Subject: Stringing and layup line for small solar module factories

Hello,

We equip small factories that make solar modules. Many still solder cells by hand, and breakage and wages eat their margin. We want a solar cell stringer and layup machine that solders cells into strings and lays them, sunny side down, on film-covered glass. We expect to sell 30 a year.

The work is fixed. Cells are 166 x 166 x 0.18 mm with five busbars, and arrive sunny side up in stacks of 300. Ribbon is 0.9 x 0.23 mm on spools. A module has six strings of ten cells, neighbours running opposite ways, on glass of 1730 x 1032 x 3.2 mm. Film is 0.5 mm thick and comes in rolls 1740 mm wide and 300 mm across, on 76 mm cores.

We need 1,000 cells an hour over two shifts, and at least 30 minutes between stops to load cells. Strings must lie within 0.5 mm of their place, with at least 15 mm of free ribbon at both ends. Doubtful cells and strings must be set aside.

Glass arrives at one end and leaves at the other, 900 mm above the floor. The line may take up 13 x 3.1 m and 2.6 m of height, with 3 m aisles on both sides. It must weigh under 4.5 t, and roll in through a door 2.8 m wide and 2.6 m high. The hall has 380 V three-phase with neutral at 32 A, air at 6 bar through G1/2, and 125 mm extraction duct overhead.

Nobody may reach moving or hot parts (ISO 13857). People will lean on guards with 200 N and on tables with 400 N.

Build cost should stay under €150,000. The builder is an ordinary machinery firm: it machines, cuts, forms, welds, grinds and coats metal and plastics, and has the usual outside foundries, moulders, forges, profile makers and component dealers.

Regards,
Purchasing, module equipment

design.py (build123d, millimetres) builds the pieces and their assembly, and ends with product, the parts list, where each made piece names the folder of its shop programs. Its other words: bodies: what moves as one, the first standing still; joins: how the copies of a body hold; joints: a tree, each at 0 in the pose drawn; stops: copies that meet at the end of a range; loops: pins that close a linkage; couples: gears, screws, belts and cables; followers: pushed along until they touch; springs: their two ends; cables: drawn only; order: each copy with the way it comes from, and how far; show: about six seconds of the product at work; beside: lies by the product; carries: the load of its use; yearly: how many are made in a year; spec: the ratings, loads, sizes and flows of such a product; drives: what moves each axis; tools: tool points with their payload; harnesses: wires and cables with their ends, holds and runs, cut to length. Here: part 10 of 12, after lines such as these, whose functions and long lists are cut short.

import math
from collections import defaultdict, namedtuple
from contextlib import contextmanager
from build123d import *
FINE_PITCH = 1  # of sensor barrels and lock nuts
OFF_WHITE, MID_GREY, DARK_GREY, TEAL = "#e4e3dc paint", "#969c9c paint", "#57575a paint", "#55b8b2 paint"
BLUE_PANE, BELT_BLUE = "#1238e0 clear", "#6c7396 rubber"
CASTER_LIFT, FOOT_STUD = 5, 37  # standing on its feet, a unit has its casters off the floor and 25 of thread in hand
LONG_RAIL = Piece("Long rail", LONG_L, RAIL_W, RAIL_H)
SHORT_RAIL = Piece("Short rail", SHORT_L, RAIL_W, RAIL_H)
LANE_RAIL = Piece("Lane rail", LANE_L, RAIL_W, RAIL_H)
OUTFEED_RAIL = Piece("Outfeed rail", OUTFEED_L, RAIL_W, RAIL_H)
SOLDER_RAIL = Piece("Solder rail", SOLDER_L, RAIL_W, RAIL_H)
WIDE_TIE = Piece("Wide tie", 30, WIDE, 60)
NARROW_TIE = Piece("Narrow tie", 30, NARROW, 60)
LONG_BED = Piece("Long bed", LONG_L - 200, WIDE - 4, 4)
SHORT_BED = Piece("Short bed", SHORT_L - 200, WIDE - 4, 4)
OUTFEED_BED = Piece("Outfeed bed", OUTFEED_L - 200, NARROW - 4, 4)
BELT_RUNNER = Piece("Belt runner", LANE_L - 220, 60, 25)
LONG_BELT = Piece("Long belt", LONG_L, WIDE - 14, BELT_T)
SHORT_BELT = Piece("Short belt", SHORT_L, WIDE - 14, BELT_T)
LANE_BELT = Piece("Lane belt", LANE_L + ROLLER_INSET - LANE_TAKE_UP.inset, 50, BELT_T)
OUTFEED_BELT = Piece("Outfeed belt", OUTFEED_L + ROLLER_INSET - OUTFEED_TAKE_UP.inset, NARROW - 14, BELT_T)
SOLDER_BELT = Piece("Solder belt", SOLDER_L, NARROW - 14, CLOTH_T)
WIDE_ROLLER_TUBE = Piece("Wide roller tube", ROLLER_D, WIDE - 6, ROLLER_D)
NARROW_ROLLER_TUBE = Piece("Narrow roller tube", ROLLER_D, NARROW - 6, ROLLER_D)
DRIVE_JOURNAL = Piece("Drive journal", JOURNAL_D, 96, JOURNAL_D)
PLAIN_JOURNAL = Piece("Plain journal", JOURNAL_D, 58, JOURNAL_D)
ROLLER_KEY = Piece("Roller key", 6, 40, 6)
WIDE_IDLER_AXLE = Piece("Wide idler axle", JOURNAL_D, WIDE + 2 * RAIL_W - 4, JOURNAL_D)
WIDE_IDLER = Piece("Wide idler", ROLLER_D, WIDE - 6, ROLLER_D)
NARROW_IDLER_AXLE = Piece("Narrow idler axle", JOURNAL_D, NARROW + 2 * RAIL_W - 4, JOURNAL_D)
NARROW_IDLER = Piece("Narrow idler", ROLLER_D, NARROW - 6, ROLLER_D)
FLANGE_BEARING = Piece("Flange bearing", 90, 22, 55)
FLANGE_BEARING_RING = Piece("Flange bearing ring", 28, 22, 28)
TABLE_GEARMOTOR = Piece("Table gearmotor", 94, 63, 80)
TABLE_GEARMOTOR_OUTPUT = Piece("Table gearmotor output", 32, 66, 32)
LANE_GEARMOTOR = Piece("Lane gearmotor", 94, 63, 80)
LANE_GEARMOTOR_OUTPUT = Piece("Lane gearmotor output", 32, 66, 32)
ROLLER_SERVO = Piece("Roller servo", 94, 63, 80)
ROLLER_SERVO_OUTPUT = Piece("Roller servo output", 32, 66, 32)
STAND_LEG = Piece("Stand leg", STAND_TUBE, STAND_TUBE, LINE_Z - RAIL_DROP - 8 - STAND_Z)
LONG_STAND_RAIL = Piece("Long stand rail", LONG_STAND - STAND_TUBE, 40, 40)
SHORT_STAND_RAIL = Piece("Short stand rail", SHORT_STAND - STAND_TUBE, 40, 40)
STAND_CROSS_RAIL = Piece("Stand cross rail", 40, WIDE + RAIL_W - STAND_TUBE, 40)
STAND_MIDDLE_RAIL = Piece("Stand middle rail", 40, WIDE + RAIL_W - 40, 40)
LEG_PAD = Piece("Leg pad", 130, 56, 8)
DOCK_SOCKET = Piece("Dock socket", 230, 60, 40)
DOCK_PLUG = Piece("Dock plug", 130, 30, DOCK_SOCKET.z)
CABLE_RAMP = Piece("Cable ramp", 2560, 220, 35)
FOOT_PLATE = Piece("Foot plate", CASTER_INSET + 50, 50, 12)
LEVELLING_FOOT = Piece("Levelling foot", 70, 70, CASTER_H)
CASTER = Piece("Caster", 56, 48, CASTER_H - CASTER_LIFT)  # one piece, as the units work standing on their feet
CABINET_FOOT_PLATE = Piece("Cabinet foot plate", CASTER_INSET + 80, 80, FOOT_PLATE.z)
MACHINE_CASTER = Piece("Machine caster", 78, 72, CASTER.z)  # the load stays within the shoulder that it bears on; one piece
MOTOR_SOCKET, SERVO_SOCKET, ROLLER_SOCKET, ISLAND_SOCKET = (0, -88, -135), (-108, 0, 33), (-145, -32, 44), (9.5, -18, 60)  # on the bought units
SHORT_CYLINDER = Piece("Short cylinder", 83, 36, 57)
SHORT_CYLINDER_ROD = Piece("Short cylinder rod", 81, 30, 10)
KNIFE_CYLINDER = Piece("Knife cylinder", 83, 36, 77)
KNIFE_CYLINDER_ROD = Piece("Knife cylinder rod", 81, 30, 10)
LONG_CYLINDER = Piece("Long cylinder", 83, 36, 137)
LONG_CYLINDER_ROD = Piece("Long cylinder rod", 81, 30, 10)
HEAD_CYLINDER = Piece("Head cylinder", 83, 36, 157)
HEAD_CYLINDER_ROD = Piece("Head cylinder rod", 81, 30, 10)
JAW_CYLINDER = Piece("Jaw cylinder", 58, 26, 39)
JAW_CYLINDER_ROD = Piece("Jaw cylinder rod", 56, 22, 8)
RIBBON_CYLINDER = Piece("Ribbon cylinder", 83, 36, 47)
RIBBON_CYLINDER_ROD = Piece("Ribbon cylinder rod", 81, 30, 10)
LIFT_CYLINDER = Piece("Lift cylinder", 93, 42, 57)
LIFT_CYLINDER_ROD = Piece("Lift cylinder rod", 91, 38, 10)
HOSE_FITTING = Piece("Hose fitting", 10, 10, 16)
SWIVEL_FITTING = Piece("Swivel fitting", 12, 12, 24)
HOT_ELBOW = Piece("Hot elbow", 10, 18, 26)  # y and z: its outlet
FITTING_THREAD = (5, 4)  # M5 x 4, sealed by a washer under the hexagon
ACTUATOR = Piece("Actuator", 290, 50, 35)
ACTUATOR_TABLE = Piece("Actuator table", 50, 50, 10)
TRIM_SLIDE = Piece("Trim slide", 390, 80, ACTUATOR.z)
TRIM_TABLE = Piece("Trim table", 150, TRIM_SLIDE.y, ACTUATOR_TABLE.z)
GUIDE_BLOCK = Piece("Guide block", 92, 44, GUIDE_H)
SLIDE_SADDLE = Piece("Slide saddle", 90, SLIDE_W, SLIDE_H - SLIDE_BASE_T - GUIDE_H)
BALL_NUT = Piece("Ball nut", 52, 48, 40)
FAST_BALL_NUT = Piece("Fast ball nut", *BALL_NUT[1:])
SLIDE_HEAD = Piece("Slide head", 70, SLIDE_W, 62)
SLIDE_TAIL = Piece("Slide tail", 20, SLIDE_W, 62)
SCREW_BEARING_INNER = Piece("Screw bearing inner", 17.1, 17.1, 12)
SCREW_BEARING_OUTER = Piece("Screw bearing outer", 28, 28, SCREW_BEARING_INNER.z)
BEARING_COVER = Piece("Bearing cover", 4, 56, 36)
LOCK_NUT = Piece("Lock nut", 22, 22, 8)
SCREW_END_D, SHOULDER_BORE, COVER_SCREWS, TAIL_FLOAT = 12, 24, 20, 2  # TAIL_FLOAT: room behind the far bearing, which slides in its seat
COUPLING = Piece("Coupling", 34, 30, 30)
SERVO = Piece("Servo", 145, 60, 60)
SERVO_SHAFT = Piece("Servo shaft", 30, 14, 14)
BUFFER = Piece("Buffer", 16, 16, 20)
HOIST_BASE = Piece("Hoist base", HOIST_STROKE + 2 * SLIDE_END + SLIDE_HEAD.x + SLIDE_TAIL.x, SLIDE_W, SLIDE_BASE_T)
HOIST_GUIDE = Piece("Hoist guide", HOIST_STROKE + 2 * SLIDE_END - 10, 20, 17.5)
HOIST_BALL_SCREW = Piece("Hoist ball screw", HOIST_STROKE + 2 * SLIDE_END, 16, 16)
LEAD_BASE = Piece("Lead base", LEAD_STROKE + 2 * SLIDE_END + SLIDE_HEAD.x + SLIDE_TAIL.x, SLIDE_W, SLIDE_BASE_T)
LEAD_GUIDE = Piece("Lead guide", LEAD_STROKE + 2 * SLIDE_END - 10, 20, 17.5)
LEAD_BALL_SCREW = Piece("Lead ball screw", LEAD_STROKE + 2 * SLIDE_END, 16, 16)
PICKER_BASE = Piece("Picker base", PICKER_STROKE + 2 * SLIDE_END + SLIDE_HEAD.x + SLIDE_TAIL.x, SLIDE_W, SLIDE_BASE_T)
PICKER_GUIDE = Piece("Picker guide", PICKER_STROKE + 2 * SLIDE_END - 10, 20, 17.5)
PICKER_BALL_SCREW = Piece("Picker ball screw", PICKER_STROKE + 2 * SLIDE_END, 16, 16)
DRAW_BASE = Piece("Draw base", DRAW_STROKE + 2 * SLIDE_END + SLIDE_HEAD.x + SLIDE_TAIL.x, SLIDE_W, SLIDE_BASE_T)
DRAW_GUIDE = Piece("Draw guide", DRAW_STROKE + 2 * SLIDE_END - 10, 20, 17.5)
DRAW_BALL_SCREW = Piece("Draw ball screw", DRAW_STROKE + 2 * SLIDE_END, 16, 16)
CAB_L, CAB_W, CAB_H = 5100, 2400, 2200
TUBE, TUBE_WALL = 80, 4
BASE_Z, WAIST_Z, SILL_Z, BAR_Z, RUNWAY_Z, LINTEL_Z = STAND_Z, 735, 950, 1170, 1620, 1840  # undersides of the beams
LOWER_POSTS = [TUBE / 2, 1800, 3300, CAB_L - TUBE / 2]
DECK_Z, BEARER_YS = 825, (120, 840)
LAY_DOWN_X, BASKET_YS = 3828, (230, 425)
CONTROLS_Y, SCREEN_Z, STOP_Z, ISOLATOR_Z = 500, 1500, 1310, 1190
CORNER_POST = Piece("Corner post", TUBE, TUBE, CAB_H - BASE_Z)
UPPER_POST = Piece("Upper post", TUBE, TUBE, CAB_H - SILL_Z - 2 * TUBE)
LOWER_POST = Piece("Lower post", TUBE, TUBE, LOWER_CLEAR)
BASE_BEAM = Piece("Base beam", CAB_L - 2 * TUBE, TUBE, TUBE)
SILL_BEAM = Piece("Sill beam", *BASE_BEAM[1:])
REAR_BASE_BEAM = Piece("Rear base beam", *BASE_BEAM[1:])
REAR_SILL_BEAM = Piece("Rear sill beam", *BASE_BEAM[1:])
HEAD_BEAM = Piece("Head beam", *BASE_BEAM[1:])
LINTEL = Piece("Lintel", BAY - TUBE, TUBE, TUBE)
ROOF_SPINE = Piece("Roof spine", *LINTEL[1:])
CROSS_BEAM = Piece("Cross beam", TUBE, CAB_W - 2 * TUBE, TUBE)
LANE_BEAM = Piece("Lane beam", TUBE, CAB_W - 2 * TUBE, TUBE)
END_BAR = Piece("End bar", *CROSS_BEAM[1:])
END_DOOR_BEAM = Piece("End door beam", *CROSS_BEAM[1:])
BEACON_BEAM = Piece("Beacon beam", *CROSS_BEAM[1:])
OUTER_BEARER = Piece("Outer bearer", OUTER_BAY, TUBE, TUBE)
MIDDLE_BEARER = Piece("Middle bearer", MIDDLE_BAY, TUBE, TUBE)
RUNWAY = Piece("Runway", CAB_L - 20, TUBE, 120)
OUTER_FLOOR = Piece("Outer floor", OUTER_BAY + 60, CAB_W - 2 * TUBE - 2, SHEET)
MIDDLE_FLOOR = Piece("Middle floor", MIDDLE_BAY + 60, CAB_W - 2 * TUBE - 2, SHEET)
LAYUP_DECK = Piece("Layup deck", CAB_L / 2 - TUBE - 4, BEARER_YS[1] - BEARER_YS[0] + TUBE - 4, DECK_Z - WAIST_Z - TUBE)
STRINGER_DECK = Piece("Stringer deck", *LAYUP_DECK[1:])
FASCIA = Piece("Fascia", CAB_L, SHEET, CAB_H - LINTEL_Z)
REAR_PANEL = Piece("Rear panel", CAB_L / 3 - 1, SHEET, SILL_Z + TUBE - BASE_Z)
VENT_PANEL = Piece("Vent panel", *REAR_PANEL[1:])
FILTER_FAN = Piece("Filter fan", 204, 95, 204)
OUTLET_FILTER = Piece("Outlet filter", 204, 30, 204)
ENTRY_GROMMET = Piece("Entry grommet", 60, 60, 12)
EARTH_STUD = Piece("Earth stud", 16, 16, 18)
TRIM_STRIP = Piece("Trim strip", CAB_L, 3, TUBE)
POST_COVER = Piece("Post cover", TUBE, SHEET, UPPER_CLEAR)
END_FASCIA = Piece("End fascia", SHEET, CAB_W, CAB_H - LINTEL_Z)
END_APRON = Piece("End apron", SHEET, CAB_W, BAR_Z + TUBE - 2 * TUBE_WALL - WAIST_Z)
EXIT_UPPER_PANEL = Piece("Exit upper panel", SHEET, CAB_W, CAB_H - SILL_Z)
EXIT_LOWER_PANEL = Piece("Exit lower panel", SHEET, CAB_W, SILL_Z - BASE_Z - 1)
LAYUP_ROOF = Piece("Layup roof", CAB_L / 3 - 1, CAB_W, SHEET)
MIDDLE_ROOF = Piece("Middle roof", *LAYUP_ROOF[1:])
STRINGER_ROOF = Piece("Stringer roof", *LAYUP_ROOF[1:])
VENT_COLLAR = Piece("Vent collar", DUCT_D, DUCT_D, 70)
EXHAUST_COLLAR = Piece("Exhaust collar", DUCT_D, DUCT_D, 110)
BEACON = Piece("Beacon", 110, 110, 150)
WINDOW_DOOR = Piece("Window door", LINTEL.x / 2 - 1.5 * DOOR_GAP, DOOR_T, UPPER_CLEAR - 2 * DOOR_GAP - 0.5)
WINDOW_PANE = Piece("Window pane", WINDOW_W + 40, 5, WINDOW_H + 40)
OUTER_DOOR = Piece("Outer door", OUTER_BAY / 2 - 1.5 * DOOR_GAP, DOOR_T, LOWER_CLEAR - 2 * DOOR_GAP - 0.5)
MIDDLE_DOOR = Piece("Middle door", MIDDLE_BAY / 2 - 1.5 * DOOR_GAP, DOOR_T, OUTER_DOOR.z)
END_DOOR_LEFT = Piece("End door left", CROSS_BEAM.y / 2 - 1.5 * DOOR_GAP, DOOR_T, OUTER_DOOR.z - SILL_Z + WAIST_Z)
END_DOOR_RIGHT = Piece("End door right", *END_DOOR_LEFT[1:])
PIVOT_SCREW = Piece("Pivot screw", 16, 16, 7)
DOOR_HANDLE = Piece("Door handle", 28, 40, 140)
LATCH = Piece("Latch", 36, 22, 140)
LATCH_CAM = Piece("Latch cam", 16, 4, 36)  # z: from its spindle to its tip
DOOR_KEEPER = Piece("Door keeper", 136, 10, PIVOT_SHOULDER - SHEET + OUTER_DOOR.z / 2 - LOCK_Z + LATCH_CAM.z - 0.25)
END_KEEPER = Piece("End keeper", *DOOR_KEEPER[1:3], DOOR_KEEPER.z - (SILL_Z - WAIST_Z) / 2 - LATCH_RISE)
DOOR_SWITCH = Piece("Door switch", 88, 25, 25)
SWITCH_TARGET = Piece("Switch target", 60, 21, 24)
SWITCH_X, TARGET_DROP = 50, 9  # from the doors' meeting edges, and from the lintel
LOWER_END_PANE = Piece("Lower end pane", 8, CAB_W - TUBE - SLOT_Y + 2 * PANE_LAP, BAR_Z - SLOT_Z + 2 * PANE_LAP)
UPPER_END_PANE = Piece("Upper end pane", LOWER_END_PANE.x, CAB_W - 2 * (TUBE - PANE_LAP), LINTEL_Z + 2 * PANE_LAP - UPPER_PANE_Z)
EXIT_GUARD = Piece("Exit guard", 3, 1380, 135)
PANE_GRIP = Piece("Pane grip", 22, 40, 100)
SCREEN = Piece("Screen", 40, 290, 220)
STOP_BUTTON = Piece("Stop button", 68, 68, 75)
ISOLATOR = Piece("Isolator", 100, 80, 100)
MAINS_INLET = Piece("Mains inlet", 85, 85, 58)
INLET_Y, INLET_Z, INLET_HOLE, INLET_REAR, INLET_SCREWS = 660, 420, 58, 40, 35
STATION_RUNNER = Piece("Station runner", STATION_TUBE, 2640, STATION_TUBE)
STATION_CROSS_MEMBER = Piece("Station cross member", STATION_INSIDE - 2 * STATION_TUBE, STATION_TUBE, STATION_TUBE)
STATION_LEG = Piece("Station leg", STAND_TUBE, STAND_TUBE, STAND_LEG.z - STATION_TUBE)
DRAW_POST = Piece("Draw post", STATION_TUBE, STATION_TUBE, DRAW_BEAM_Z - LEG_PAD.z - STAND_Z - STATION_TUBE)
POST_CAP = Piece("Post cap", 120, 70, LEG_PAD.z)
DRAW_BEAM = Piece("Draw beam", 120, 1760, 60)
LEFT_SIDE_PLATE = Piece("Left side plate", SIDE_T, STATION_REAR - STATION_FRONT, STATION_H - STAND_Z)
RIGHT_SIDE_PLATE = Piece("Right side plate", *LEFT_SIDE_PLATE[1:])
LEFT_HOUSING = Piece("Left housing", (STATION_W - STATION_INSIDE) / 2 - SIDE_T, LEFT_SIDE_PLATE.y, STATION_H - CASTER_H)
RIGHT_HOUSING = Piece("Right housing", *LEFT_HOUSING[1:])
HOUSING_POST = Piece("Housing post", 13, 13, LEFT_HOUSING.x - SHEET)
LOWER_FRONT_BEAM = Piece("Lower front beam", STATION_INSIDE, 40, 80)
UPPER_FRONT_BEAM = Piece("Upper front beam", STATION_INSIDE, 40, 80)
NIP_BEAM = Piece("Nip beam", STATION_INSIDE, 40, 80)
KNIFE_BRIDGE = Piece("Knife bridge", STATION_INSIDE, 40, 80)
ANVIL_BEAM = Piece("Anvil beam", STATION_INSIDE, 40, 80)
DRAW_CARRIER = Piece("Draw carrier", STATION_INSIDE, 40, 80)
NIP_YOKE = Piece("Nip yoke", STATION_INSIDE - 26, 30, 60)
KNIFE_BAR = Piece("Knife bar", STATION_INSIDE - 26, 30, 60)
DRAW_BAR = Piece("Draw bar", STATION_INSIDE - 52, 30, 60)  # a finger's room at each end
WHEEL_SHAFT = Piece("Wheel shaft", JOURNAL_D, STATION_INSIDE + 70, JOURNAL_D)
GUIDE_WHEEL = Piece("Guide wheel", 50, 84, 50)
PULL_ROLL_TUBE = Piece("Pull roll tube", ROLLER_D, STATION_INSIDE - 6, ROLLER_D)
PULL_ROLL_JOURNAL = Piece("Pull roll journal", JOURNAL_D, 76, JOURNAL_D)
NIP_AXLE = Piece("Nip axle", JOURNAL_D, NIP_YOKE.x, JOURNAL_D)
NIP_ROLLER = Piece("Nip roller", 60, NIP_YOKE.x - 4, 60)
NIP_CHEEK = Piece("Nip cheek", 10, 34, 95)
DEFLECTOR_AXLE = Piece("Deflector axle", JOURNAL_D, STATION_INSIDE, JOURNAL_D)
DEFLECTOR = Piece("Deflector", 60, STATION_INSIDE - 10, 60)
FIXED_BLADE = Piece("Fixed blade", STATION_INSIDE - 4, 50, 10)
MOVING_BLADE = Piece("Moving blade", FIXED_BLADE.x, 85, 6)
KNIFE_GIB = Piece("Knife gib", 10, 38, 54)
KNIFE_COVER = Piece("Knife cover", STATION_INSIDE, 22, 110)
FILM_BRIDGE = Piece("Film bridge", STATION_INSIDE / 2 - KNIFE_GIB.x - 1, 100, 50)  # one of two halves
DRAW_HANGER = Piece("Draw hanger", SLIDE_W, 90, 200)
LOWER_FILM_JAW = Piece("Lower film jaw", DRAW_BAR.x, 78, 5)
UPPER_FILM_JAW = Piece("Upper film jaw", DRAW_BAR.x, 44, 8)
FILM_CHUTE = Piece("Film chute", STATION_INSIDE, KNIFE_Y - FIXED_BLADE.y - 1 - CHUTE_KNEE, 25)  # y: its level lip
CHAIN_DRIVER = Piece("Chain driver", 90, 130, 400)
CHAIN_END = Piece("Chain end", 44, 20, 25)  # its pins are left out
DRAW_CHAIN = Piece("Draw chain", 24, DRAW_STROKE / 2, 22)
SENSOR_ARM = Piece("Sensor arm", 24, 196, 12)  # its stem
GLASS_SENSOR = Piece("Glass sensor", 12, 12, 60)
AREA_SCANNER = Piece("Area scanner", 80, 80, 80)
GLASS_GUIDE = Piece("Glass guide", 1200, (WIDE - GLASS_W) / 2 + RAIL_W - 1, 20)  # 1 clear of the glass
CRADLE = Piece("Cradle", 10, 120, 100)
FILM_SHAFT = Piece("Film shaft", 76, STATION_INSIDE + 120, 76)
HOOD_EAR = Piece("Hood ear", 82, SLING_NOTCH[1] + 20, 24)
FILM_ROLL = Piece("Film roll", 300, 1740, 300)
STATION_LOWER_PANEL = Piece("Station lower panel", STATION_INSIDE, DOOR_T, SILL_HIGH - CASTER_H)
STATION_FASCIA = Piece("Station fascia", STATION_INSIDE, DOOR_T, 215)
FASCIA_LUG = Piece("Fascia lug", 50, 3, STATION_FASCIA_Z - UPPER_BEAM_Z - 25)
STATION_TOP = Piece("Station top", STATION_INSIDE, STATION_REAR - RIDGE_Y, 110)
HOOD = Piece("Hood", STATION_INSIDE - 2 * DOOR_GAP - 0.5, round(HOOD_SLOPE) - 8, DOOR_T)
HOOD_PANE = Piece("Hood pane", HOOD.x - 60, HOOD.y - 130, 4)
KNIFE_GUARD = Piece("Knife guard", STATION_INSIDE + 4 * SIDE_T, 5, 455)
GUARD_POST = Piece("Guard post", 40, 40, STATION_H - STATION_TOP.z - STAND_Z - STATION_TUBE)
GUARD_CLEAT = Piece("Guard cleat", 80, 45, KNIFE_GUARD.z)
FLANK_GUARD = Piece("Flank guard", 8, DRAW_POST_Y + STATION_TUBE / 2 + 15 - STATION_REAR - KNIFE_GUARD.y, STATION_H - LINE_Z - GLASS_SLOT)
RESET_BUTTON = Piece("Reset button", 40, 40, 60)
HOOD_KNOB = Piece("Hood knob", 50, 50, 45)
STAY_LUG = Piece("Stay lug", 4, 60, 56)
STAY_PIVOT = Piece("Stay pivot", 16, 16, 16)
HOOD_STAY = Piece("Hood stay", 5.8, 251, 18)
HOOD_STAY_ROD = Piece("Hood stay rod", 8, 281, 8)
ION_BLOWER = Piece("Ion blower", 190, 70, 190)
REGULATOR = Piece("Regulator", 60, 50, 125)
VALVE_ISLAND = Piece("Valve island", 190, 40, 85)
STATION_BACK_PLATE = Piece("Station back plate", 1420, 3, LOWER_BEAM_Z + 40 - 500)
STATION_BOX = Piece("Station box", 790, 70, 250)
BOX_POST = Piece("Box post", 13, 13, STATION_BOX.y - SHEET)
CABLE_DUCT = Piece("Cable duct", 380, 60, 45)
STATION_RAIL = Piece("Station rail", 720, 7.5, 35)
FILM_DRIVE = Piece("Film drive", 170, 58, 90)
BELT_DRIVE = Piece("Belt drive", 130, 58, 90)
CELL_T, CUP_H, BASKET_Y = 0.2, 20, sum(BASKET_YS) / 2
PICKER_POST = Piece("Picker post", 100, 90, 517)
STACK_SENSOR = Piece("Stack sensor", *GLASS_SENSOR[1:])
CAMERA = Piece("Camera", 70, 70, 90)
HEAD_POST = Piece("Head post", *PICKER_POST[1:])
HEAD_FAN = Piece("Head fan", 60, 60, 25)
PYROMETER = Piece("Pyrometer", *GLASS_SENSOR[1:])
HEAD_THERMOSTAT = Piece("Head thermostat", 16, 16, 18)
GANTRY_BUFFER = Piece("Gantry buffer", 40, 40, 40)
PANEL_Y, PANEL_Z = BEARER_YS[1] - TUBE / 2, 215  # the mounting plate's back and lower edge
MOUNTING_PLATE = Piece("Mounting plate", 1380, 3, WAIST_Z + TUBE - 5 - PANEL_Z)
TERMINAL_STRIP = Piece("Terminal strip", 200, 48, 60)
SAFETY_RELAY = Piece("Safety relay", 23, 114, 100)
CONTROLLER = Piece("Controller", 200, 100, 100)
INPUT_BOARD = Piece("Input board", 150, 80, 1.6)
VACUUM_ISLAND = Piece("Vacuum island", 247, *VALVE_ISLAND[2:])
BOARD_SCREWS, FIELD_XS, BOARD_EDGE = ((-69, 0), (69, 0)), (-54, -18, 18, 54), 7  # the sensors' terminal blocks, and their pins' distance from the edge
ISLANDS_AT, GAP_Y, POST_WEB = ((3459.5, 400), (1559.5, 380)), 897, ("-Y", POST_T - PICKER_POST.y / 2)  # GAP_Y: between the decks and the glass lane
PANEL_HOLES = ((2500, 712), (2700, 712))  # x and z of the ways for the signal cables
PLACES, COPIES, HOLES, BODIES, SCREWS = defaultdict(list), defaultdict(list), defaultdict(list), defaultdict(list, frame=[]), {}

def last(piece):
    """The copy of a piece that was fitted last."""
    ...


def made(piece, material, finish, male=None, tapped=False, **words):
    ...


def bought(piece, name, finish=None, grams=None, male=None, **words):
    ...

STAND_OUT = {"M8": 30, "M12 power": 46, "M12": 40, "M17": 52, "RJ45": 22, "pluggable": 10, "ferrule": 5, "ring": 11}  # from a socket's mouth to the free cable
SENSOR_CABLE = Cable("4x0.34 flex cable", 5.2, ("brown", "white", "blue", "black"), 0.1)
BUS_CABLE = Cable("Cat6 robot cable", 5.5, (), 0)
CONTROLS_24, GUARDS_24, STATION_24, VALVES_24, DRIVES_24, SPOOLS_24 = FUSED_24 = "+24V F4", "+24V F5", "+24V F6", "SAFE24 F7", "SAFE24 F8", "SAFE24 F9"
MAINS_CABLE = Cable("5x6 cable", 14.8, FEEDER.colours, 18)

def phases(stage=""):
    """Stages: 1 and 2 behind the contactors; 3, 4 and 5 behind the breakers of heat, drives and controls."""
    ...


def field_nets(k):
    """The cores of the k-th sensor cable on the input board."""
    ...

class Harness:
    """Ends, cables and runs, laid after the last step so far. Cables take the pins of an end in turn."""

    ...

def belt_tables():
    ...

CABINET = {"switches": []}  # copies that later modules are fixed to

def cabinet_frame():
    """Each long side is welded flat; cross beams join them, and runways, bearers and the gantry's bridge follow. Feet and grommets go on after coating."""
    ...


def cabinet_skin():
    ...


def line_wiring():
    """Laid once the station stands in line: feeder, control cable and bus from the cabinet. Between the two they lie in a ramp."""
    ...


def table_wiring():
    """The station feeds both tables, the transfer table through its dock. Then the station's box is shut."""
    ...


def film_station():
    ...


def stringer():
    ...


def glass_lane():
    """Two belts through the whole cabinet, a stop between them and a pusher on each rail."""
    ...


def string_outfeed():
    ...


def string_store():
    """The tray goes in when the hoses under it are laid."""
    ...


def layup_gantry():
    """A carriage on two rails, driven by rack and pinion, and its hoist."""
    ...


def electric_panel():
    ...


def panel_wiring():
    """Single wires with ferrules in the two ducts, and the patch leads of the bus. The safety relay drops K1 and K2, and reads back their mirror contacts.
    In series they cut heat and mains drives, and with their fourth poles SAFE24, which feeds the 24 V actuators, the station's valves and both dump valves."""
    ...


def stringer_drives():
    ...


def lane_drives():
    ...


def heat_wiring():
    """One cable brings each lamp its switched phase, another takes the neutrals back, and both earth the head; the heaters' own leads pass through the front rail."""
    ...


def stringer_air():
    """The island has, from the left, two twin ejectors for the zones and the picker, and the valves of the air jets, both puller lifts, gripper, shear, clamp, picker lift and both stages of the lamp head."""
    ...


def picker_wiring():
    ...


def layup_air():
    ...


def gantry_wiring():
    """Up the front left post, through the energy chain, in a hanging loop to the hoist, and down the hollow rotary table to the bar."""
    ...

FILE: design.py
def signal_wiring():
    """Reed switches and the glass sensor reach the input board; valve islands, cell camera, stack sensors, pyrometer and head fan the controller.
    The lamp head's thermostat lies in the supply of the safety relay."""
    loom, controller, board, (left, middle, right) = Harness("Signals"), last(CONTROLLER), last(INPUT_BOARD), (pair[1] for pair in CABINET["bearers"])
    sensors = (("glass sensor", COPIES[GLASS_SENSOR][0], "M12 4", (0, 0, GLASS_SENSOR.z / 2), "+Z"),
               ("turnover switches", last(LONG_CYLINDER), "M8 4", (12, -10, -LONG_CYLINDER.z), "-Z"),
               ("head switches", last(HEAD_CYLINDER), "M8 4", (-34, -12, -HEAD_CYLINDER.z), "-Z"),
               ("puller switches", COPIES[LIFT_CYLINDER][0], "M8 4", (LIFT_CYLINDER.x / 2, -10, -40), "+X"))
    for k, ((name, *end), x) in enumerate(zip(sensors, FIELD_XS), 1):
        loom.board(name + " feed", board, f"J{k}", x, "+Y")
        loom.end(name, *end)
        loom.cable(SENSOR_CABLE, name + " feed", name, field_nets(k))
    loom.terminal("outputs", controller, "pluggable 3.81 20", 40, -25, "+Z")
    loom.terminal("camera port", controller, "RJ45", -20, -45, "+Z")
    loom.end("camera", COPIES[CAMERA][0], "M12 8", (0, -20, -22), "-Y")
    loom.cable(BUS_CABLE, "camera port", "camera")
    for name, copy, by, at, out, nets in (
            ("stringer valves", COPIES[VACUUM_ISLAND][0], "M12 4", (0, *ISLAND_SOCKET[1:]), "-Y", (CONTROLS_24, "valves A", "0V", "valves B")),
            ("layup valves", last(VACUUM_ISLAND), "M12 4", (0, *ISLAND_SOCKET[1:]), "-Y", (CONTROLS_24, "valves A", "0V", "valves B")),
            ("pyrometer", last(PYROMETER), "M12 4", (0, 0, PYROMETER.z / 2), "+Z", (CONTROLS_24, None, "0V", "joint temperature")),
            *((f"stack {k}", sensor, "M12 4", (0, 0, STACK_SENSOR.z / 2), "+Z", (CONTROLS_24, None, "0V", f"stack {k} up")) for k, sensor in enumerate(COPIES[STACK_SENSOR], 1)),
            ("head fan", last(HEAD_FAN), "lead", (20, -27, HEAD_FAN.z), "+Z", ("head fan", None, "0V"))):
        loom.end(name, copy, by, at, out, fitted_in_place=True)
        loom.cable(SENSOR_CABLE._replace(amps=0.4), "outputs", name, nets)
    runs = [loom.lay(name, 25).to(z=735 if name == "camera port" else 715).to(y=790, z=712).to(y=822) for name in ("outputs", "camera port", *loom.feeds())]
    loom.terminal("cut-out", last(SAFETY_RELAY), "ferrule", 0, -70, "+Z")
    loom.end("thermostat", last(HEAD_THERMOSTAT), "lead", (0, 0, HEAD_THERMOSTAT.z), "+Z", fitted_in_place=True)
    loom.cable(SENSOR_CABLE._replace(amps=0.5), "cut-out", "thermostat", (GUARDS_24, "relay A1"))
    runs.append(loom.lay("cut-out", 25).to(z=765).to(x=PANEL_HOLES[0][0] - 8).to(y=770, z=712).to(y=822))
    runs[0].to(x=2800, z=722).tie(middle, "A", x=2940)
    for run in runs[1:]:
        run.to(x=2800, z=722).into("A")
    runs[0].tie(middle, "B", x=3230).to(x=3352).to(y=GAP_Y).to(z=850).into("puller switches")
    run = loom.lay("B", 40).tie(right, x=(3560, 3940)).to(x=4080).to(y=760).to(y=680, z=DECK_Z - 16).tie(last(STRINGER_DECK), y=(620, 420))
    run.to(y=BASKET_Y).fork("stacks", z=DECK_Z + 60)
    loom.fan("stacks", 30, "stack 1", "stack 2", z=DECK_Z + 100)
    run = loom.lay("B", 40).to(x=3460).to(y=700).to(y=600, z=DECK_Z - 18).tie(last(STRINGER_DECK), "C", y=560).to(y=480).to(y=330, z=760).to(y=250).fork("D", z=DECK_Z + 5)
    run.into("stringer valves")
    run = loom.lay("D", 40).to(z=DECK_Z + 70).to(x=3540, y=176).to(x=3610, z=DECK_Z + 4).tie(last(STRINGER_DECK), x=3660).to(x=3800).to(x=3900, y=110).to(x=4000).to(x=3965, y=160, z=980)
    run.tie(COPIES[PICKER_POST][0], face=POST_WEB, z=(1015, 1225)).to(z=1245).to(x=3976, z=1290).to(z=1581).to(x=LAY_DOWN_X).into("camera")
    loom.lay("C", 30).to(y=490).to(x=3500, z=770).to(x=3555).to(z=900).to(x=3642, y=503, z=1060).tie(last(HEAD_POST), "E", POST_WEB, z=(1110, 1210))
    loom.lay("E", 30).to(z=1350).to(x=3626, z=1440).to(z=1510).into("head switches")
    for name in ("pyrometer", "head fan"):
        loom.lay("E", 50).to(z=1340).to(x=3720, z=1490).to(y=640).into(name, slack=40)
    loom.lay("E", 50).to(z=1270).to(x=3725, z=1360).to(y=600, z=1400).to(y=670).into("thermostat", slack=20)
    run = loom.lay("A", 40).to(x=3010).to(y=806, z=600).tie(last(MOUNTING_PLATE), "F", x=(2900, 2620)).to(x=2460).to(y=900).to(z=870).to(y=527).into("turnover switches")
    run = loom.lay("F", 40).tie(last(MOUNTING_PLATE), x=(2300, 1940)).to(x=1880).to(x=1780, y=816, z=WAIST_Z - 6).tie(left, "G", x=1600)
    run.to(x=1560).to(y=230).to(z=DECK_Z + 60).into("layup valves")
    loom.lay("G", 40).tie(left, x=(1200, 810)).to(x=735).to(y=950).to(y=1080, z=838).tie(COPIES[WIDE_TIE][2], y=1140).to(y=1250).to(z=730).into("glass sensor")


def to_end_wall(loom, start, z, y):
    """From the terminals along the plate's foot and the floor, and up the right end wall through the deck."""
    run = loom.lay(start, 70).to(z=z).tie(last(MOUNTING_PLATE), "panel", x=(2950, 3150)).to(x=3260).to(x=3550, y=y, z=BASE_Z + 15).tie(last(OUTER_FLOOR), x=(3650, 4050))
    run.tie(last(OUTER_FLOOR), x=(4450, 4830)).to(x=4980).to(z=500).to(x=5003, z=700).tie(CABINET["ties"]["waist"][3], "waist", z=WAIST_Z + 20)
    return run.tie(CABINET["ends"][3, SILL_Z], "wall", z=SILL_Z + TUBE / 2)


def mains_wiring(loom):
    """From the inlet up the end wall to the main switch, and from there to the terminals."""
    loom.terminal("terminals", COPIES[TERMINAL_STRIP][0], "ferrule", 78, -12)
    loom.end("supply", last(MAINS_INLET), "ferrule", (0, 0, -INLET_REAR), "-Z", "+Y", pitch=8, fitted_in_place=True)
    loom.lug("frame", CABINET["earth"], "-X")
    for name, x in (("switch in", 22), ("switch out", -22)):
        loom.end(name, last(ISOLATOR), "ferrule", (x, 0, 0), "-Z", "+Y", pitch=6, fitted_in_place=True)
    loom.cable(MAINS_CABLE, "supply", "switch in", (*phases(0), "N", "PE"))
    loom.cable(MAINS_CABLE, "switch out", "terminals", (*phases(), "N", "PE"))
    loom.wire("PE", "terminals", "frame", 6)
    to_end_wall(loom, "terminals", PANEL_Z + 50, 560)
    for name in ("switch in", "switch out"):
        loom.lay("wall", 60).to(z=1040).to(x=4950, y=CONTROLS_Y, z=ISOLATOR_Z - 60).into(name, slack=10)
    loom.lay("panel", 25).to(x=3220).into("frame")
    loom.lay("supply", 80).to(x=4920).to(z=560).to(x=5003, y=560, z=670).into("waist", slack=10)


def guard_wiring(loom):
    """Stop button and six pairs of door switches lie in series in both channels, which go on from the film station's. Screen, beacon and fan share the loom."""
    (front, rear), switches = CABINET["runways"], [right for left, right in CABINET["switches"]]
    strip, under = COPIES[TERMINAL_STRIP][0], RUNWAY_Z - 8
    loom.terminal("loop", strip, "pluggable 3.81 2x14", 10, -10)
    loom.terminal("others", strip, "pluggable 3.81 8", 10, -28)
    guards = [("stop button", last(STOP_BUTTON), "ferrule", (0, 0, 0), "-Z"), *((f"door switch {k}", copy, "M8 4", (DOOR_SWITCH.x / 2, 0, 12), "+X") for k, copy in enumerate(switches, 1))]
    marks = ["4", *(f".{k}" for k in range(1, 8))]
    for (name, *end), before, behind in zip(guards, marks, marks[1:]):
        loom.end(name, *end, fitted_in_place=True)
        loom.cable(SENSOR_CABLE, "loop", name, [f"S{channel}{mark}" for channel in (1, 2) for mark in (before, behind)])
    loom.end("screen", last(SCREEN), "M12 4", (12 - SCREEN.x, 0, -60), "-X")
    loom.end("beacon", last(BEACON), "ferrule", (0, 0, 0), "-Z", pitch=3, fitted_in_place=True)
    loom.end("fan", last(FILTER_FAN), "ferrule", (0, FILTER_FAN.y - 6, -80), "+Y", pitch=4, fitted_in_place=True)
    for name, nets in (("screen", (GUARDS_24, "screen A", "0V", "screen B")), ("beacon", ("beacon", "0V")), ("fan", (GUARDS_24, "0V"))):
        loom.cable(SENSOR_CABLE._replace(amps=0.6), "others", name, nets)
    run = to_end_wall(loom, "loop", PANEL_Z + 20, 420)
    loom.lay("others", 60).to(z=PANEL_Z + 20).into("tie 1")
    loom.lay("panel", 40).to(x=LOWER_POSTS[2]).to(y=900, z=BASE_Z + TUBE + 3).tie(CABINET["ties"]["base"][2], y=(1000, 1550, 2100)).to(y=2200).into("fan", slack=60)
    for name in ("stop button", "screen"):
        loom.lay("wall", 30).to(z=1100).to(x=4990, z=1200).into(name, slack=40)
    run.to(z=1070).to(x=CAB_L - 55, y=TUBE + 10, z=1150).tie(CABINET["front", "posts"][3], z=(1260, 1500)).to(z=under).to(x=4950, y=1.5 * TUBE)
    for k in (3, 2, 1):
        run.tie(front, f"door {k}", x=[switches[k - 1].place.position.X + 200 + 420 * j for j in range(3 if k < 3 else 1, -1, -1)])
    run.tie(front, x=(700, 300)).to(x=130).to(y=260).to(z=1880).to(x=TUBE + 8, y=380).tie(CABINET["ends"][0, LINTEL_Z], "ridge", y=(450, 1050))
    run.tie(CABINET["ends"][0, LINTEL_Z], y=(1500, 1950)).to(y=2100).to(x=130, z=under).to(y=CAB_W - 1.5 * TUBE).tie(rear, x=260)
    for k in (6, 5, 4):
        run.tie(rear, f"door {k}", x=[switches[k - 1].place.position.X - 200 - 420 * j for j in range(3 if k < 6 else 0, -1, -1)])
    for k, switch in enumerate(switches, 1):
        x, y, z = switch.place.position
        side = 1 if k <= 3 else -1
        run = loom.lay(f"door {k}", 25).to(x=x + 140 * side).to(y=y + 20 * side, z=under - 10).to(z=RUNWAY_Z + 35).to(y=y + 39 * side, z=RUNWAY_Z + 70)
        run.tie(front if k <= 3 else rear, z=RUNWAY_Z + 95).to(z=z + 12).into(f"door switch {k}", slack=5)
    loom.lay("ridge", 30).to(y=1120).to(z=1980).into("beacon", slack=50)


def door_links():
    """A short lead puts the left switch of each pair in series with the right one, in both channels."""
    for k, pair in enumerate(CABINET["switches"], 1):
        link = Harness(f"Door link {k}")
        for name, switch in zip(("left", "right"), pair):
            link.end(name, switch, "M8 4", (0, 0, 0), "-Z")
        link.cable(SENSOR_CABLE, "right", "left", [f"S{channel}.{mark}" for channel in (1, 2) for mark in (f"{k}a", k + 1)])
        link.lay("right", SWITCH_X).to(z=LINTEL_Z - DOOR_SWITCH.z - STAND_OUT["M8"] - SWITCH_X).into("left")


def cabinet_wiring():
    panel_wiring()
    stringer_drives()
    lane_drives()
    heat_wiring()
    stringer_air()
    picker_wiring()
    layup_air()
    gantry_wiring()
    signal_wiring()
    string_store()


cabinet_frame()
electric_panel()
stringer()
string_outfeed()
layup_gantry()
glass_lane()
cabinet_wiring()
film_station()
line_wiring()
cabinet_skin()
belt_tables()
table_wiring()

BARREL_THREAD = [{"male": True, "d": GLASS_SENSOR.x, "pitch": FINE_PITCH, "from": [0, 0, 0], "to": [0, 0, -GLASS_SENSOR.z / 2]}]
LOCK_THREAD = [{"male": True, "d": SCREW_END_D, "pitch": FINE_PITCH, "from": [-SCREW_BEARING_INNER.z - LOCK_NUT.z - 2, 0, 0], "to": [1 - SCREW_BEARING_INNER.z, 0, 0]}]
PIECES = dict([
    made(LONG_RAIL, "aluminium 6063-T6", "aluminium"),
    made(SHORT_RAIL, "aluminium 6063-T6", "aluminium"),
    made(LANE_RAIL, "aluminium 6063-T6", "aluminium"),
    made(OUTFEED_RAIL, "aluminium 6063-T6", "aluminium"),
    made(SOLDER_RAIL, "aluminium 6063-T6", "aluminium"),
    made(WIDE_TIE, "aluminium 6063-T6", "aluminium"),
    made(NARROW_TIE, "aluminium 6063-T6", "aluminium"),
    made(LONG_BED, "aluminium 5052-H32", "aluminium"),
    made(SHORT_BED, "aluminium 5052-H32", "aluminium"),
    made(OUTFEED_BED, "aluminium 5052-H32", "aluminium"),
    made(BELT_RUNNER, "aluminium 6063-T6", "aluminium"),
    bought(LONG_BELT, "endless elastic PVC conveyor belt 1196 x 2 x 4650, 0.25 N/mm for each 1% of stretch, fitted at 2%", BELT_BLUE, 13000, material="rubber"),
    bought(SHORT_BELT, "endless elastic PVC conveyor belt 1196 x 2 x 3650, 0.25 N/mm for each 1% of stretch, fitted at 2%", BELT_BLUE, 10200, material="rubber"),

    bought(LANE_BELT, "endless PU belt 50 x 2 x 9970", BELT_BLUE, 1200, material="rubber PU"),
    bought(OUTFEED_BELT, "endless PU belt 196 x 2 x 5110", "#e8e4da rubber", 2300, material="rubber PU"),
    bought(SOLDER_BELT, "endless perforated PTFE-faced glass cloth belt 196 x 0.3 x 2890", "#a9855a rubber", 340, material="silicone"),
    made(WIDE_ROLLER_TUBE, "mild steel S235", "zinc steel"),
    made(NARROW_ROLLER_TUBE, "mild steel S235", "zinc steel"),
    made(DRIVE_JOURNAL, "mild steel S235", "zinc steel"),
    made(PLAIN_JOURNAL, "mild steel S235", "zinc steel"),
    bought(ROLLER_KEY, "parallel key DIN 6885 A 6x6x40", "steel", 11),
    bought(WIDE_IDLER_AXLE, "conveyor idler roller 76 x 1204, ball bearings, axle cross-tapped M8", "steel", 3100),
    bought(WIDE_IDLER, "conveyor idler roller 76 x 1204, ball bearings, axle cross-tapped M8", "zinc steel", 4900),
    bought(NARROW_IDLER_AXLE, "conveyor idler roller 76 x 204, ball bearings, axle cross-tapped M8", "steel", 640),
    bought(NARROW_IDLER, "conveyor idler roller 76 x 204, ball bearings, axle cross-tapped M8", "zinc steel", 1200),
    bought(FLANGE_BEARING, "two-bolt flange bearing unit KFL004, bore 20", "zinc steel", 130),
    bought(FLANGE_BEARING_RING, "two-bolt flange bearing unit KFL004, bore 20", "steel", 50),
    bought(TABLE_GEARMOTOR, "hollow-shaft worm gearmotor 380 V 90 W 20:1, motor down", "#3f7f9c paint", 4600),
    bought(TABLE_GEARMOTOR_OUTPUT, "hollow-shaft worm gearmotor 380 V 90 W 20:1, motor down", "steel", 300),
    bought(LANE_GEARMOTOR, "hollow-shaft worm gearmotor 380 V 90 W 20:1, motor level", "#3f7f9c paint", 4600),
    bought(LANE_GEARMOTOR_OUTPUT, "hollow-shaft worm gearmotor 380 V 90 W 20:1, motor level", "steel", 300),
    bought(ROLLER_SERVO, "servo motor 220 V 400 W with right-angle hollow-shaft gearbox 10:1", "black paint", 3300),
    bought(ROLLER_SERVO_OUTPUT, "servo motor 220 V 400 W with right-angle hollow-shaft gearbox 10:1", "steel", 300),
    made(STAND_LEG, "mild steel S235", OFF_WHITE),
    made(LONG_STAND_RAIL, "mild steel S235", OFF_WHITE),
    made(SHORT_STAND_RAIL, "mild steel S235", OFF_WHITE),
    made(STAND_CROSS_RAIL, "mild steel S235", OFF_WHITE),
    made(STAND_MIDDLE_RAIL, "mild steel S235", OFF_WHITE),
    made(LEG_PAD, "mild steel S235", OFF_WHITE),
    made(FOOT_PLATE, "mild steel S235", OFF_WHITE),
    bought(DOCK_SOCKET, "docking connector socket 3P + PE, 400 V 16 A, finger-safe, floating 6 each way, on its bracket", "aluminium", 600),
    bought(DOCK_PLUG, "docking connector plug 3P + PE, 400 V 16 A, with guide pins", "aluminium", 300),
    bought(CABLE_RAMP, "floor cable duct with ramps and lid, hard PU, 220 x 35 x 2560", "#c9c9c6 plastic", 12000),
    made(CABINET_FOOT_PLATE, "mild steel S235", OFF_WHITE),
    bought(LEVELLING_FOOT, "levelling foot M12 x 120, base 70, with lock nut", "zinc steel", 350, (12, FOOT_STUD)),
    bought(CASTER, "swivel caster 80 x 36, stem M12, 250 kg", "#38383a paint", 700, (12, 12)),
    bought(MACHINE_CASTER, "low heavy-duty swivel caster, cast polyamide wheel 80 x 60, stem M16, 800 kg", "#38383a paint", 2100, (16, 12)),
    bought(SHORT_CYLINDER, "guided air cylinder, bore 20, stroke 20", "aluminium", 380),
    bought(SHORT_CYLINDER_ROD, "guided air cylinder, bore 20, stroke 20", "steel", 270),
    bought(KNIFE_CYLINDER, "guided air cylinder, bore 20, stroke 40, with pilot check valve", "aluminium", 500),
    bought(KNIFE_CYLINDER_ROD, "guided air cylinder, bore 20, stroke 40, with pilot check valve", "steel", 320),
    bought(LONG_CYLINDER, "guided air cylinder, bore 20, stroke 100, with pilot check valve", "aluminium", 850),
    bought(LONG_CYLINDER_ROD, "guided air cylinder, bore 20, stroke 100, with pilot check valve", "steel", 460),
    bought(HEAD_CYLINDER, "guided dual-stroke air cylinder, bore 20, strokes 100 and 120, with pilot check valve", "aluminium", 1300),
    bought(HEAD_CYLINDER_ROD, "guided dual-stroke air cylinder, bore 20, strokes 100 and 120, with pilot check valve", "steel", 510),
    bought(JAW_CYLINDER, "guided air cylinder, bore 12, stroke 10", "aluminium", 140),
    bought(JAW_CYLINDER_ROD, "guided air cylinder, bore 12, stroke 10", "steel", 90),
    bought(RIBBON_CYLINDER, "guided air cylinder, bore 20, stroke 10", "aluminium", 320),
    bought(RIBBON_CYLINDER_ROD, "guided air cylinder, bore 20, stroke 10", "steel", 250),
    bought(LIFT_CYLINDER, "guided air cylinder, bore 25, stroke 10, with pilot check valve", "aluminium", 540),
    bought(LIFT_CYLINDER_ROD, "guided air cylinder, bore 25, stroke 10, with pilot check valve", "steel", 420),
    bought(HOSE_FITTING, "push-in fitting M5 for 6 hose", "chrome", 4, FITTING_THREAD),
    bought(SWIVEL_FITTING, "rotary push-in fitting M5 for 6 hose", "chrome", 12, FITTING_THREAD),
    bought(HOT_ELBOW, "long stainless push-in elbow M5 for 6 hose, FKM seals, 200 C", "stainless steel", 12, FITTING_THREAD),
    bought(ACTUATOR, "servo slide actuator 24 V 50 W with brake, stroke 100", "aluminium", 1300),
    bought(ACTUATOR_TABLE, "servo slide actuator 24 V 50 W with brake, stroke 100", "steel", 200),
    bought(TRIM_SLIDE, "wide servo slide actuator 24 V 50 W with brake, table 150 x 80, stroke 100", "aluminium", 2400),
    bought(TRIM_TABLE, "wide servo slide actuator 24 V 50 W with brake, table 150 x 80, stroke 100", "aluminium", 900),
    bought(GUIDE_BLOCK, "profile rail guide size 20 with long wiped block", "steel", 390),
    made(SLIDE_SADDLE, "aluminium 6061-T6", "aluminium"),
    bought(BALL_NUT, "rolled ball screw 16 x 20 with flanged nut", "steel", 200),
    bought(FAST_BALL_NUT, "rolled ball screw 16 x 32 with flanged nut", "steel", 200),
    made(SLIDE_HEAD, "aluminium 6061-T6", "aluminium"),
    made(SLIDE_TAIL, "aluminium 6061-T6", "aluminium"),
    bought(SCREW_BEARING_INNER, "double-row angular contact ball bearing 3001-2RS, 12 x 28 x 12", "steel", 9),
    bought(SCREW_BEARING_OUTER, "double-row angular contact ball bearing 3001-2RS, 12 x 28 x 12", "steel", 23),
    made(BEARING_COVER, "stainless steel 304", "stainless steel"),
    bought(LOCK_NUT, "self-locking bearing lock nut M12 x 1, 22 x 8", "blackened steel", 14,
           threads=[{"male": False, "d": SCREW_END_D, "pitch": FINE_PITCH, "from": [0, 0, 0], "to": [0, 0, LOCK_NUT.z]}]),
    bought(COUPLING, "disc coupling 30 x 34 with clamp hubs, bores 12 and 14", "aluminium", 50),
    bought(SERVO, "servo motor 220 V 400 W, 1.27 N m, with brake and absolute encoder", "black paint", 1600),
    bought(SERVO_SHAFT, "servo motor 220 V 400 W, 1.27 N m, with brake and absolute encoder", "steel", 85),
    bought(BUFFER, "polyurethane buffer 16 x 20, stud M6", "black rubber", 10, (6, 8)),
    bought(GANTRY_BUFFER, "polyurethane buffer 40 x 40, stud M8", "black rubber", 80, (8, 10)),
    made(HOIST_BASE, "aluminium 6061-T6", "aluminium"),
    bought(HOIST_GUIDE, "profile rail guide size 20 with long wiped block", "steel", round(2.2 * HOIST_GUIDE.x)),
    bought(HOIST_BALL_SCREW, "rolled ball screw 16 x 20 with flanged nut", "steel", round(1.5 * HOIST_BALL_SCREW.x), threads=LOCK_THREAD),
    made(LEAD_BASE, "aluminium 6061-T6", "aluminium"),
    bought(LEAD_GUIDE, "profile rail guide size 20 with long wiped block", "steel", round(2.2 * LEAD_GUIDE.x)),
    bought(LEAD_BALL_SCREW, "rolled ball screw 16 x 20 with flanged nut", "steel", round(1.5 * LEAD_BALL_SCREW.x), threads=LOCK_THREAD),
    made(PICKER_BASE, "aluminium 6061-T6", "aluminium"),
    bought(PICKER_GUIDE, "profile rail guide size 20 with long wiped block", "steel", round(2.2 * PICKER_GUIDE.x)),
    bought(PICKER_BALL_SCREW, "rolled ball screw 16 x 32 with flanged nut", "steel", round(1.5 * PICKER_BALL_SCREW.x), threads=LOCK_THREAD),
    made(DRAW_BASE, "aluminium 6061-T6", "aluminium"),
    bought(DRAW_GUIDE, "profile rail guide size 20 with long wiped block", "steel", round(2.2 * DRAW_GUIDE.x)),
    bought(DRAW_BALL_SCREW, "rolled ball screw 16 x 32 with flanged nut", "steel", round(1.5 * DRAW_BALL_SCREW.x), threads=LOCK_THREAD),
    made(CORNER_POST, "mild steel S235", OFF_WHITE),
    made(UPPER_POST, "mild steel S235", OFF_WHITE),
    made(LOWER_POST, "mild steel S235", OFF_WHITE),
    made(BASE_BEAM, "mild steel S235", OFF_WHITE),
    made(SILL_BEAM, "mild steel S235", OFF_WHITE),
    made(REAR_BASE_BEAM, "mild steel S235", OFF_WHITE),
    made(REAR_SILL_BEAM, "mild steel S235", OFF_WHITE),
    made(END_DOOR_BEAM, "mild steel S235", OFF_WHITE),
    made(BEACON_BEAM, "mild steel S235", OFF_WHITE),
    made(HEAD_BEAM, "mild steel S235", OFF_WHITE),
    made(LINTEL, "mild steel S235", OFF_WHITE),
    made(ROOF_SPINE, "mild steel S235", OFF_WHITE),
    made(CROSS_BEAM, "mild steel S235", OFF_WHITE),
    made(END_BAR, "mild steel S235", OFF_WHITE),
    made(LANE_BEAM, "mild steel S235", OFF_WHITE),
    made(OUTER_BEARER, "mild steel S235", OFF_WHITE),
    made(MIDDLE_BEARER, "mild steel S235", OFF_WHITE),
    made(RUNWAY, "mild steel S235", OFF_WHITE),
    made(OUTER_FLOOR, "steel DC01", OFF_WHITE),
    made(MIDDLE_FLOOR, "steel DC01", OFF_WHITE),
    made(LAYUP_DECK, "mild steel S235", OFF_WHITE),
    made(STRINGER_DECK, "mild steel S235", OFF_WHITE),
    made(FASCIA, "steel DC01", OFF_WHITE),
    made(REAR_PANEL, "steel DC01", OFF_WHITE),
    made(VENT_PANEL, "steel DC01", OFF_WHITE),
    bought(FILTER_FAN, "snap-in filter fan 204, 24 V 12 W, 105 m3/h", "#cfcfc9 plastic", 800),
    bought(OUTLET_FILTER, "snap-in outlet filter 204", "#cfcfc9 plastic", 260),
    bought(ENTRY_GROMMET, "snap-in grommet, hole 50, bore 24", "black rubber", 22, material="rubber EPDM"),
    bought(EARTH_STUD, "weld-on earth stud M6 with collar and nut", "steel", 15, material="mild steel S235"),
    made(TRIM_STRIP, "aluminium 5052-H32", TEAL),
    made(POST_COVER, "steel DC01", DARK_GREY),
    made(END_FASCIA, "steel DC01", OFF_WHITE),
    made(END_APRON, "steel DC01", OFF_WHITE),
    made(EXIT_UPPER_PANEL, "steel DC01", OFF_WHITE),
    made(EXIT_LOWER_PANEL, "steel DC01", OFF_WHITE),
    made(EXIT_GUARD, "steel DC01", OFF_WHITE),
    made(LAYUP_ROOF, "steel DC01", OFF_WHITE),
    made(MIDDLE_ROOF, "steel DC01", OFF_WHITE),
    made(STRINGER_ROOF, "steel DC01", OFF_WHITE),
    made(VENT_COLLAR, "steel DC01", MID_GREY),
    made(EXHAUST_COLLAR, "steel DC01", MID_GREY),
    bought(BEACON, "LED beacon 24 V 3 W with buzzer, smoked lens, two-hole base", "#8a8a8a plastic", 400),
    made(WINDOW_DOOR, "steel DC01", DARK_GREY),
    made(WINDOW_PANE, "acrylic", BLUE_PANE),
    made(OUTER_DOOR, "steel DC01", OFF_WHITE),
    made(MIDDLE_DOOR, "steel DC01", OFF_WHITE),
    made(END_DOOR_LEFT, "steel DC01", OFF_WHITE),
    made(END_DOOR_RIGHT, "steel DC01", OFF_WHITE),
    bought(PIVOT_SCREW, "shoulder screw ISO 7379, shoulder 10 x 6, M8", "blackened steel", 17, (8, 9)),
    bought(DOOR_HANDLE, "snap-in bow handle 120", "#dcdcdc plastic", 60),
    bought(LATCH, "flush snap-in cabinet lock 36 x 140, quarter-turn cam with detent, worked by key", "#cfcfc9 plastic", 90),
    bought(LATCH_CAM, "flush snap-in cabinet lock 36 x 140, quarter-turn cam with detent, worked by key", "zinc steel", 50),
    made(DOOR_KEEPER, "mild steel S235", OFF_WHITE),
    made(END_KEEPER, "mild steel S235", OFF_WHITE),
    bought(DOOR_SWITCH, "coded safety switch 24 V with magnetic catch", "#d8c020 plastic", 120),
    bought(SWITCH_TARGET, "coded magnetic target for a safety switch, sure to 8 mm", "#d8c020 plastic", 60),
    made(LOWER_END_PANE, "PC", "clear"),
    made(UPPER_END_PANE, "PC", "clear"),
    bought(PANE_GRIP, "snap-in recessed grip 40 x 100, PA6, for panels 8 thick", "black plastic", 14),
    bought(SCREEN, "touch panel 10 inch 24 V 12 W", "black plastic", 1100),
    bought(STOP_BUTTON, "emergency stop button in a box, 2 NC", "#d8d2b8 plastic", 160),
    bought(ISOLATOR, "main switch 3-pole 40 A in a box, lockable", "#d8c020 plastic", 380),
    bought(MAINS_INLET, "mains inlet socket IEC 60309, 380 V / 220 V, 32 A, 3P + N + PE", "#c0281e plastic", 260),
    made(STATION_RUNNER, "mild steel S235", OFF_WHITE),
    made(STATION_CROSS_MEMBER, "mild steel S235", OFF_WHITE),
    made(STATION_LEG, "mild steel S235", OFF_WHITE),
    made(DRAW_POST, "mild steel S235", OFF_WHITE),
    made(POST_CAP, "mild steel S235", OFF_WHITE),
    made(DRAW_BEAM, "aluminium 6063-T6", "aluminium"),
    made(LEFT_SIDE_PLATE, "mild steel S235", OFF_WHITE),
    made(RIGHT_SIDE_PLATE, "mild steel S235", OFF_WHITE),
    made(LEFT_HOUSING, "steel DC01", OFF_WHITE),
    made(RIGHT_HOUSING, "steel DC01", OFF_WHITE),
    bought(HOUSING_POST, "hexagon spacer 13, M8 male, M5 female", "zinc steel", 85, (8, 10)),
    made(LOWER_FRONT_BEAM, "aluminium 6063-T6", OFF_WHITE),
    made(UPPER_FRONT_BEAM, "aluminium 6063-T6", OFF_WHITE),
    made(NIP_BEAM, "aluminium 6063-T6", OFF_WHITE),
    made(KNIFE_BRIDGE, "aluminium 6063-T6", "aluminium"),
    made(ANVIL_BEAM, "mild steel S235", OFF_WHITE),
    made(DRAW_CARRIER, "aluminium 6063-T6", "aluminium"),
    made(NIP_YOKE, "aluminium 6063-T6", "aluminium"),
    made(KNIFE_BAR, "mild steel S235", OFF_WHITE),
    made(DRAW_BAR, "aluminium 6063-T6", "aluminium"),
    made(WHEEL_SHAFT, "hardened shaft steel", "steel"),
    made(GUIDE_WHEEL, "acetal (POM)", "white plastic"),
    made(PULL_ROLL_TUBE, "mild steel S235", "chrome"),
    made(PULL_ROLL_JOURNAL, "mild steel S235", "chrome"),
    bought(NIP_AXLE, "rubber-covered roller 60 x 1740, ball bearings, axle tapped M6", "steel", 4300),
    bought(NIP_ROLLER, "rubber-covered roller 60 x 1740, ball bearings, axle tapped M6", "black plastic", 5200),
    made(NIP_CHEEK, "aluminium 6061-T6", "aluminium"),
    bought(DEFLECTOR_AXLE, "aluminium guide roller 60 x 1760, ball bearings, axle tapped M8", "steel", 4350),
    bought(DEFLECTOR, "aluminium guide roller 60 x 1760, ball bearings, axle tapped M8", "aluminium", 2100),
    made(FIXED_BLADE, "tool steel D2", "steel"),
    made(MOVING_BLADE, "tool steel D2", "steel"),
    made(KNIFE_GIB, "bronze CuSn12", "bronze"),
    made(KNIFE_COVER, "stainless steel 304", "stainless steel"),
    made(FILM_BRIDGE, "stainless steel 304", "stainless steel"),
    made(DRAW_HANGER, "aluminium 6061-T6", "aluminium"),
    made(LOWER_FILM_JAW, "aluminium 6061-T6", "aluminium"),
    made(UPPER_FILM_JAW, "aluminium 6061-T6", "aluminium"),
    made(FILM_CHUTE, "aluminium 5052-H32", "aluminium"),
    made(CHAIN_DRIVER, "aluminium 5052-H32", "aluminium"),
    bought(CHAIN_END, "end bracket with tie tongue, for a link 24 x 22", "black plastic", 20),
    bought(DRAW_CHAIN, "energy chain, inside 21 x 19, bend radius 60, 30 links, with fixed bracket", "black plastic", 220, material="PA6", flexible=True),
    made(SENSOR_ARM, "mild steel S235", OFF_WHITE),
    bought(GLASS_SENSOR, "ultrasonic proximity sensor M12 x 1, 24 V, range 200", "stainless steel", 30, threads=BARREL_THREAD),
    bought(AREA_SCANNER, "safety laser scanner 24 V 4 W, 275 degrees, 3 m", "#d8c020 plastic", 670),
    made(CRADLE, "acetal (POM)", "white plastic"),
    made(GLASS_GUIDE, "acetal (POM)", "white plastic"),
    bought(FILM_SHAFT, "expanding air shaft 76 x 1890, steel journals 30 with guide cones and sling necks", "aluminium", 12200),
    bought(FILM_ROLL, "roll of EVA film 1740 x 0.5, 130 m, core 76", "#f2f2ee plastic", 108000, prop=True),
    made(STATION_LOWER_PANEL, "steel DC01", OFF_WHITE),
    made(STATION_FASCIA, "steel DC01", OFF_WHITE),
    made(FASCIA_LUG, "mild steel S235", OFF_WHITE),
    made(STATION_TOP, "steel DC01", OFF_WHITE),
    made(HOOD, "steel DC01", OFF_WHITE),
    made(HOOD_EAR, "steel DC01", OFF_WHITE),
    made(HOOD_PANE, "acrylic", "clear"),
    made(KNIFE_GUARD, "acrylic", "clear"),
    made(GUARD_POST, "mild steel S235", OFF_WHITE),
    made(GUARD_CLEAT, "mild steel S235", OFF_WHITE),
    made(FLANK_GUARD, "PC", "clear"),
    bought(RESET_BUTTON, "snap-in palm push button 22, head 40, 1 NO", "#b9b9b0 plastic", 45),
    bought(HOOD_KNOB, "mushroom knob 50, tapped M6", "black plastic", 40),
    made(STAY_LUG, "mild steel S235", OFF_WHITE),
    bought(STAY_PIVOT, "shoulder screw ISO 7379, shoulder 10 x 16, M8", "blackened steel", 23, (8, 9)),
    bought(HOOD_STAY, "gas spring 8/18 with eyes, 200 N, stroke 200, damped both ways", "black paint", 190),
    bought(HOOD_STAY_ROD, "gas spring 8/18 with eyes, 200 N, stroke 200, damped both ways", "chrome", 140),
    bought(ION_BLOWER, "ionising blower 24 V 20 W, 190 across", "#6a6668 plastic", 1100),
    bought(REGULATOR, "air pressure regulator G1/4, 0 to 0.7 MPa", "black plastic", 260),
    bought(VALVE_ISLAND, "valve island, eight 5/2 valves 24 V 1 W, G1/8", "#c9c9c6 plastic", 900),
    made(STATION_BACK_PLATE, "mild steel S235", OFF_WHITE),
    made(STATION_BOX, "steel DC01", MID_GREY),
    bought(BOX_POST, "hexagon spacer 13, M5 male, M5 female", "zinc steel", 75, (5, 6)),
    bought(CABLE_DUCT, "slotted cable duct 45 x 60 x 380 with lid", "white plastic", 190),
    bought(STATION_RAIL, "top-hat rail EN 60715 35 x 7.5 x 720", "zinc steel", 250),
    bought(FILM_DRIVE, "flat two-axis servo drive 220 V, 2 x 400 W, safe torque off, for DIN rail", "#505054 plastic", 1100),
    bought(BELT_DRIVE, "three-channel frequency inverter 380 V, 3 x 120 W, with DC braking and overload protection, for DIN rail", "#505054 plastic", 800),
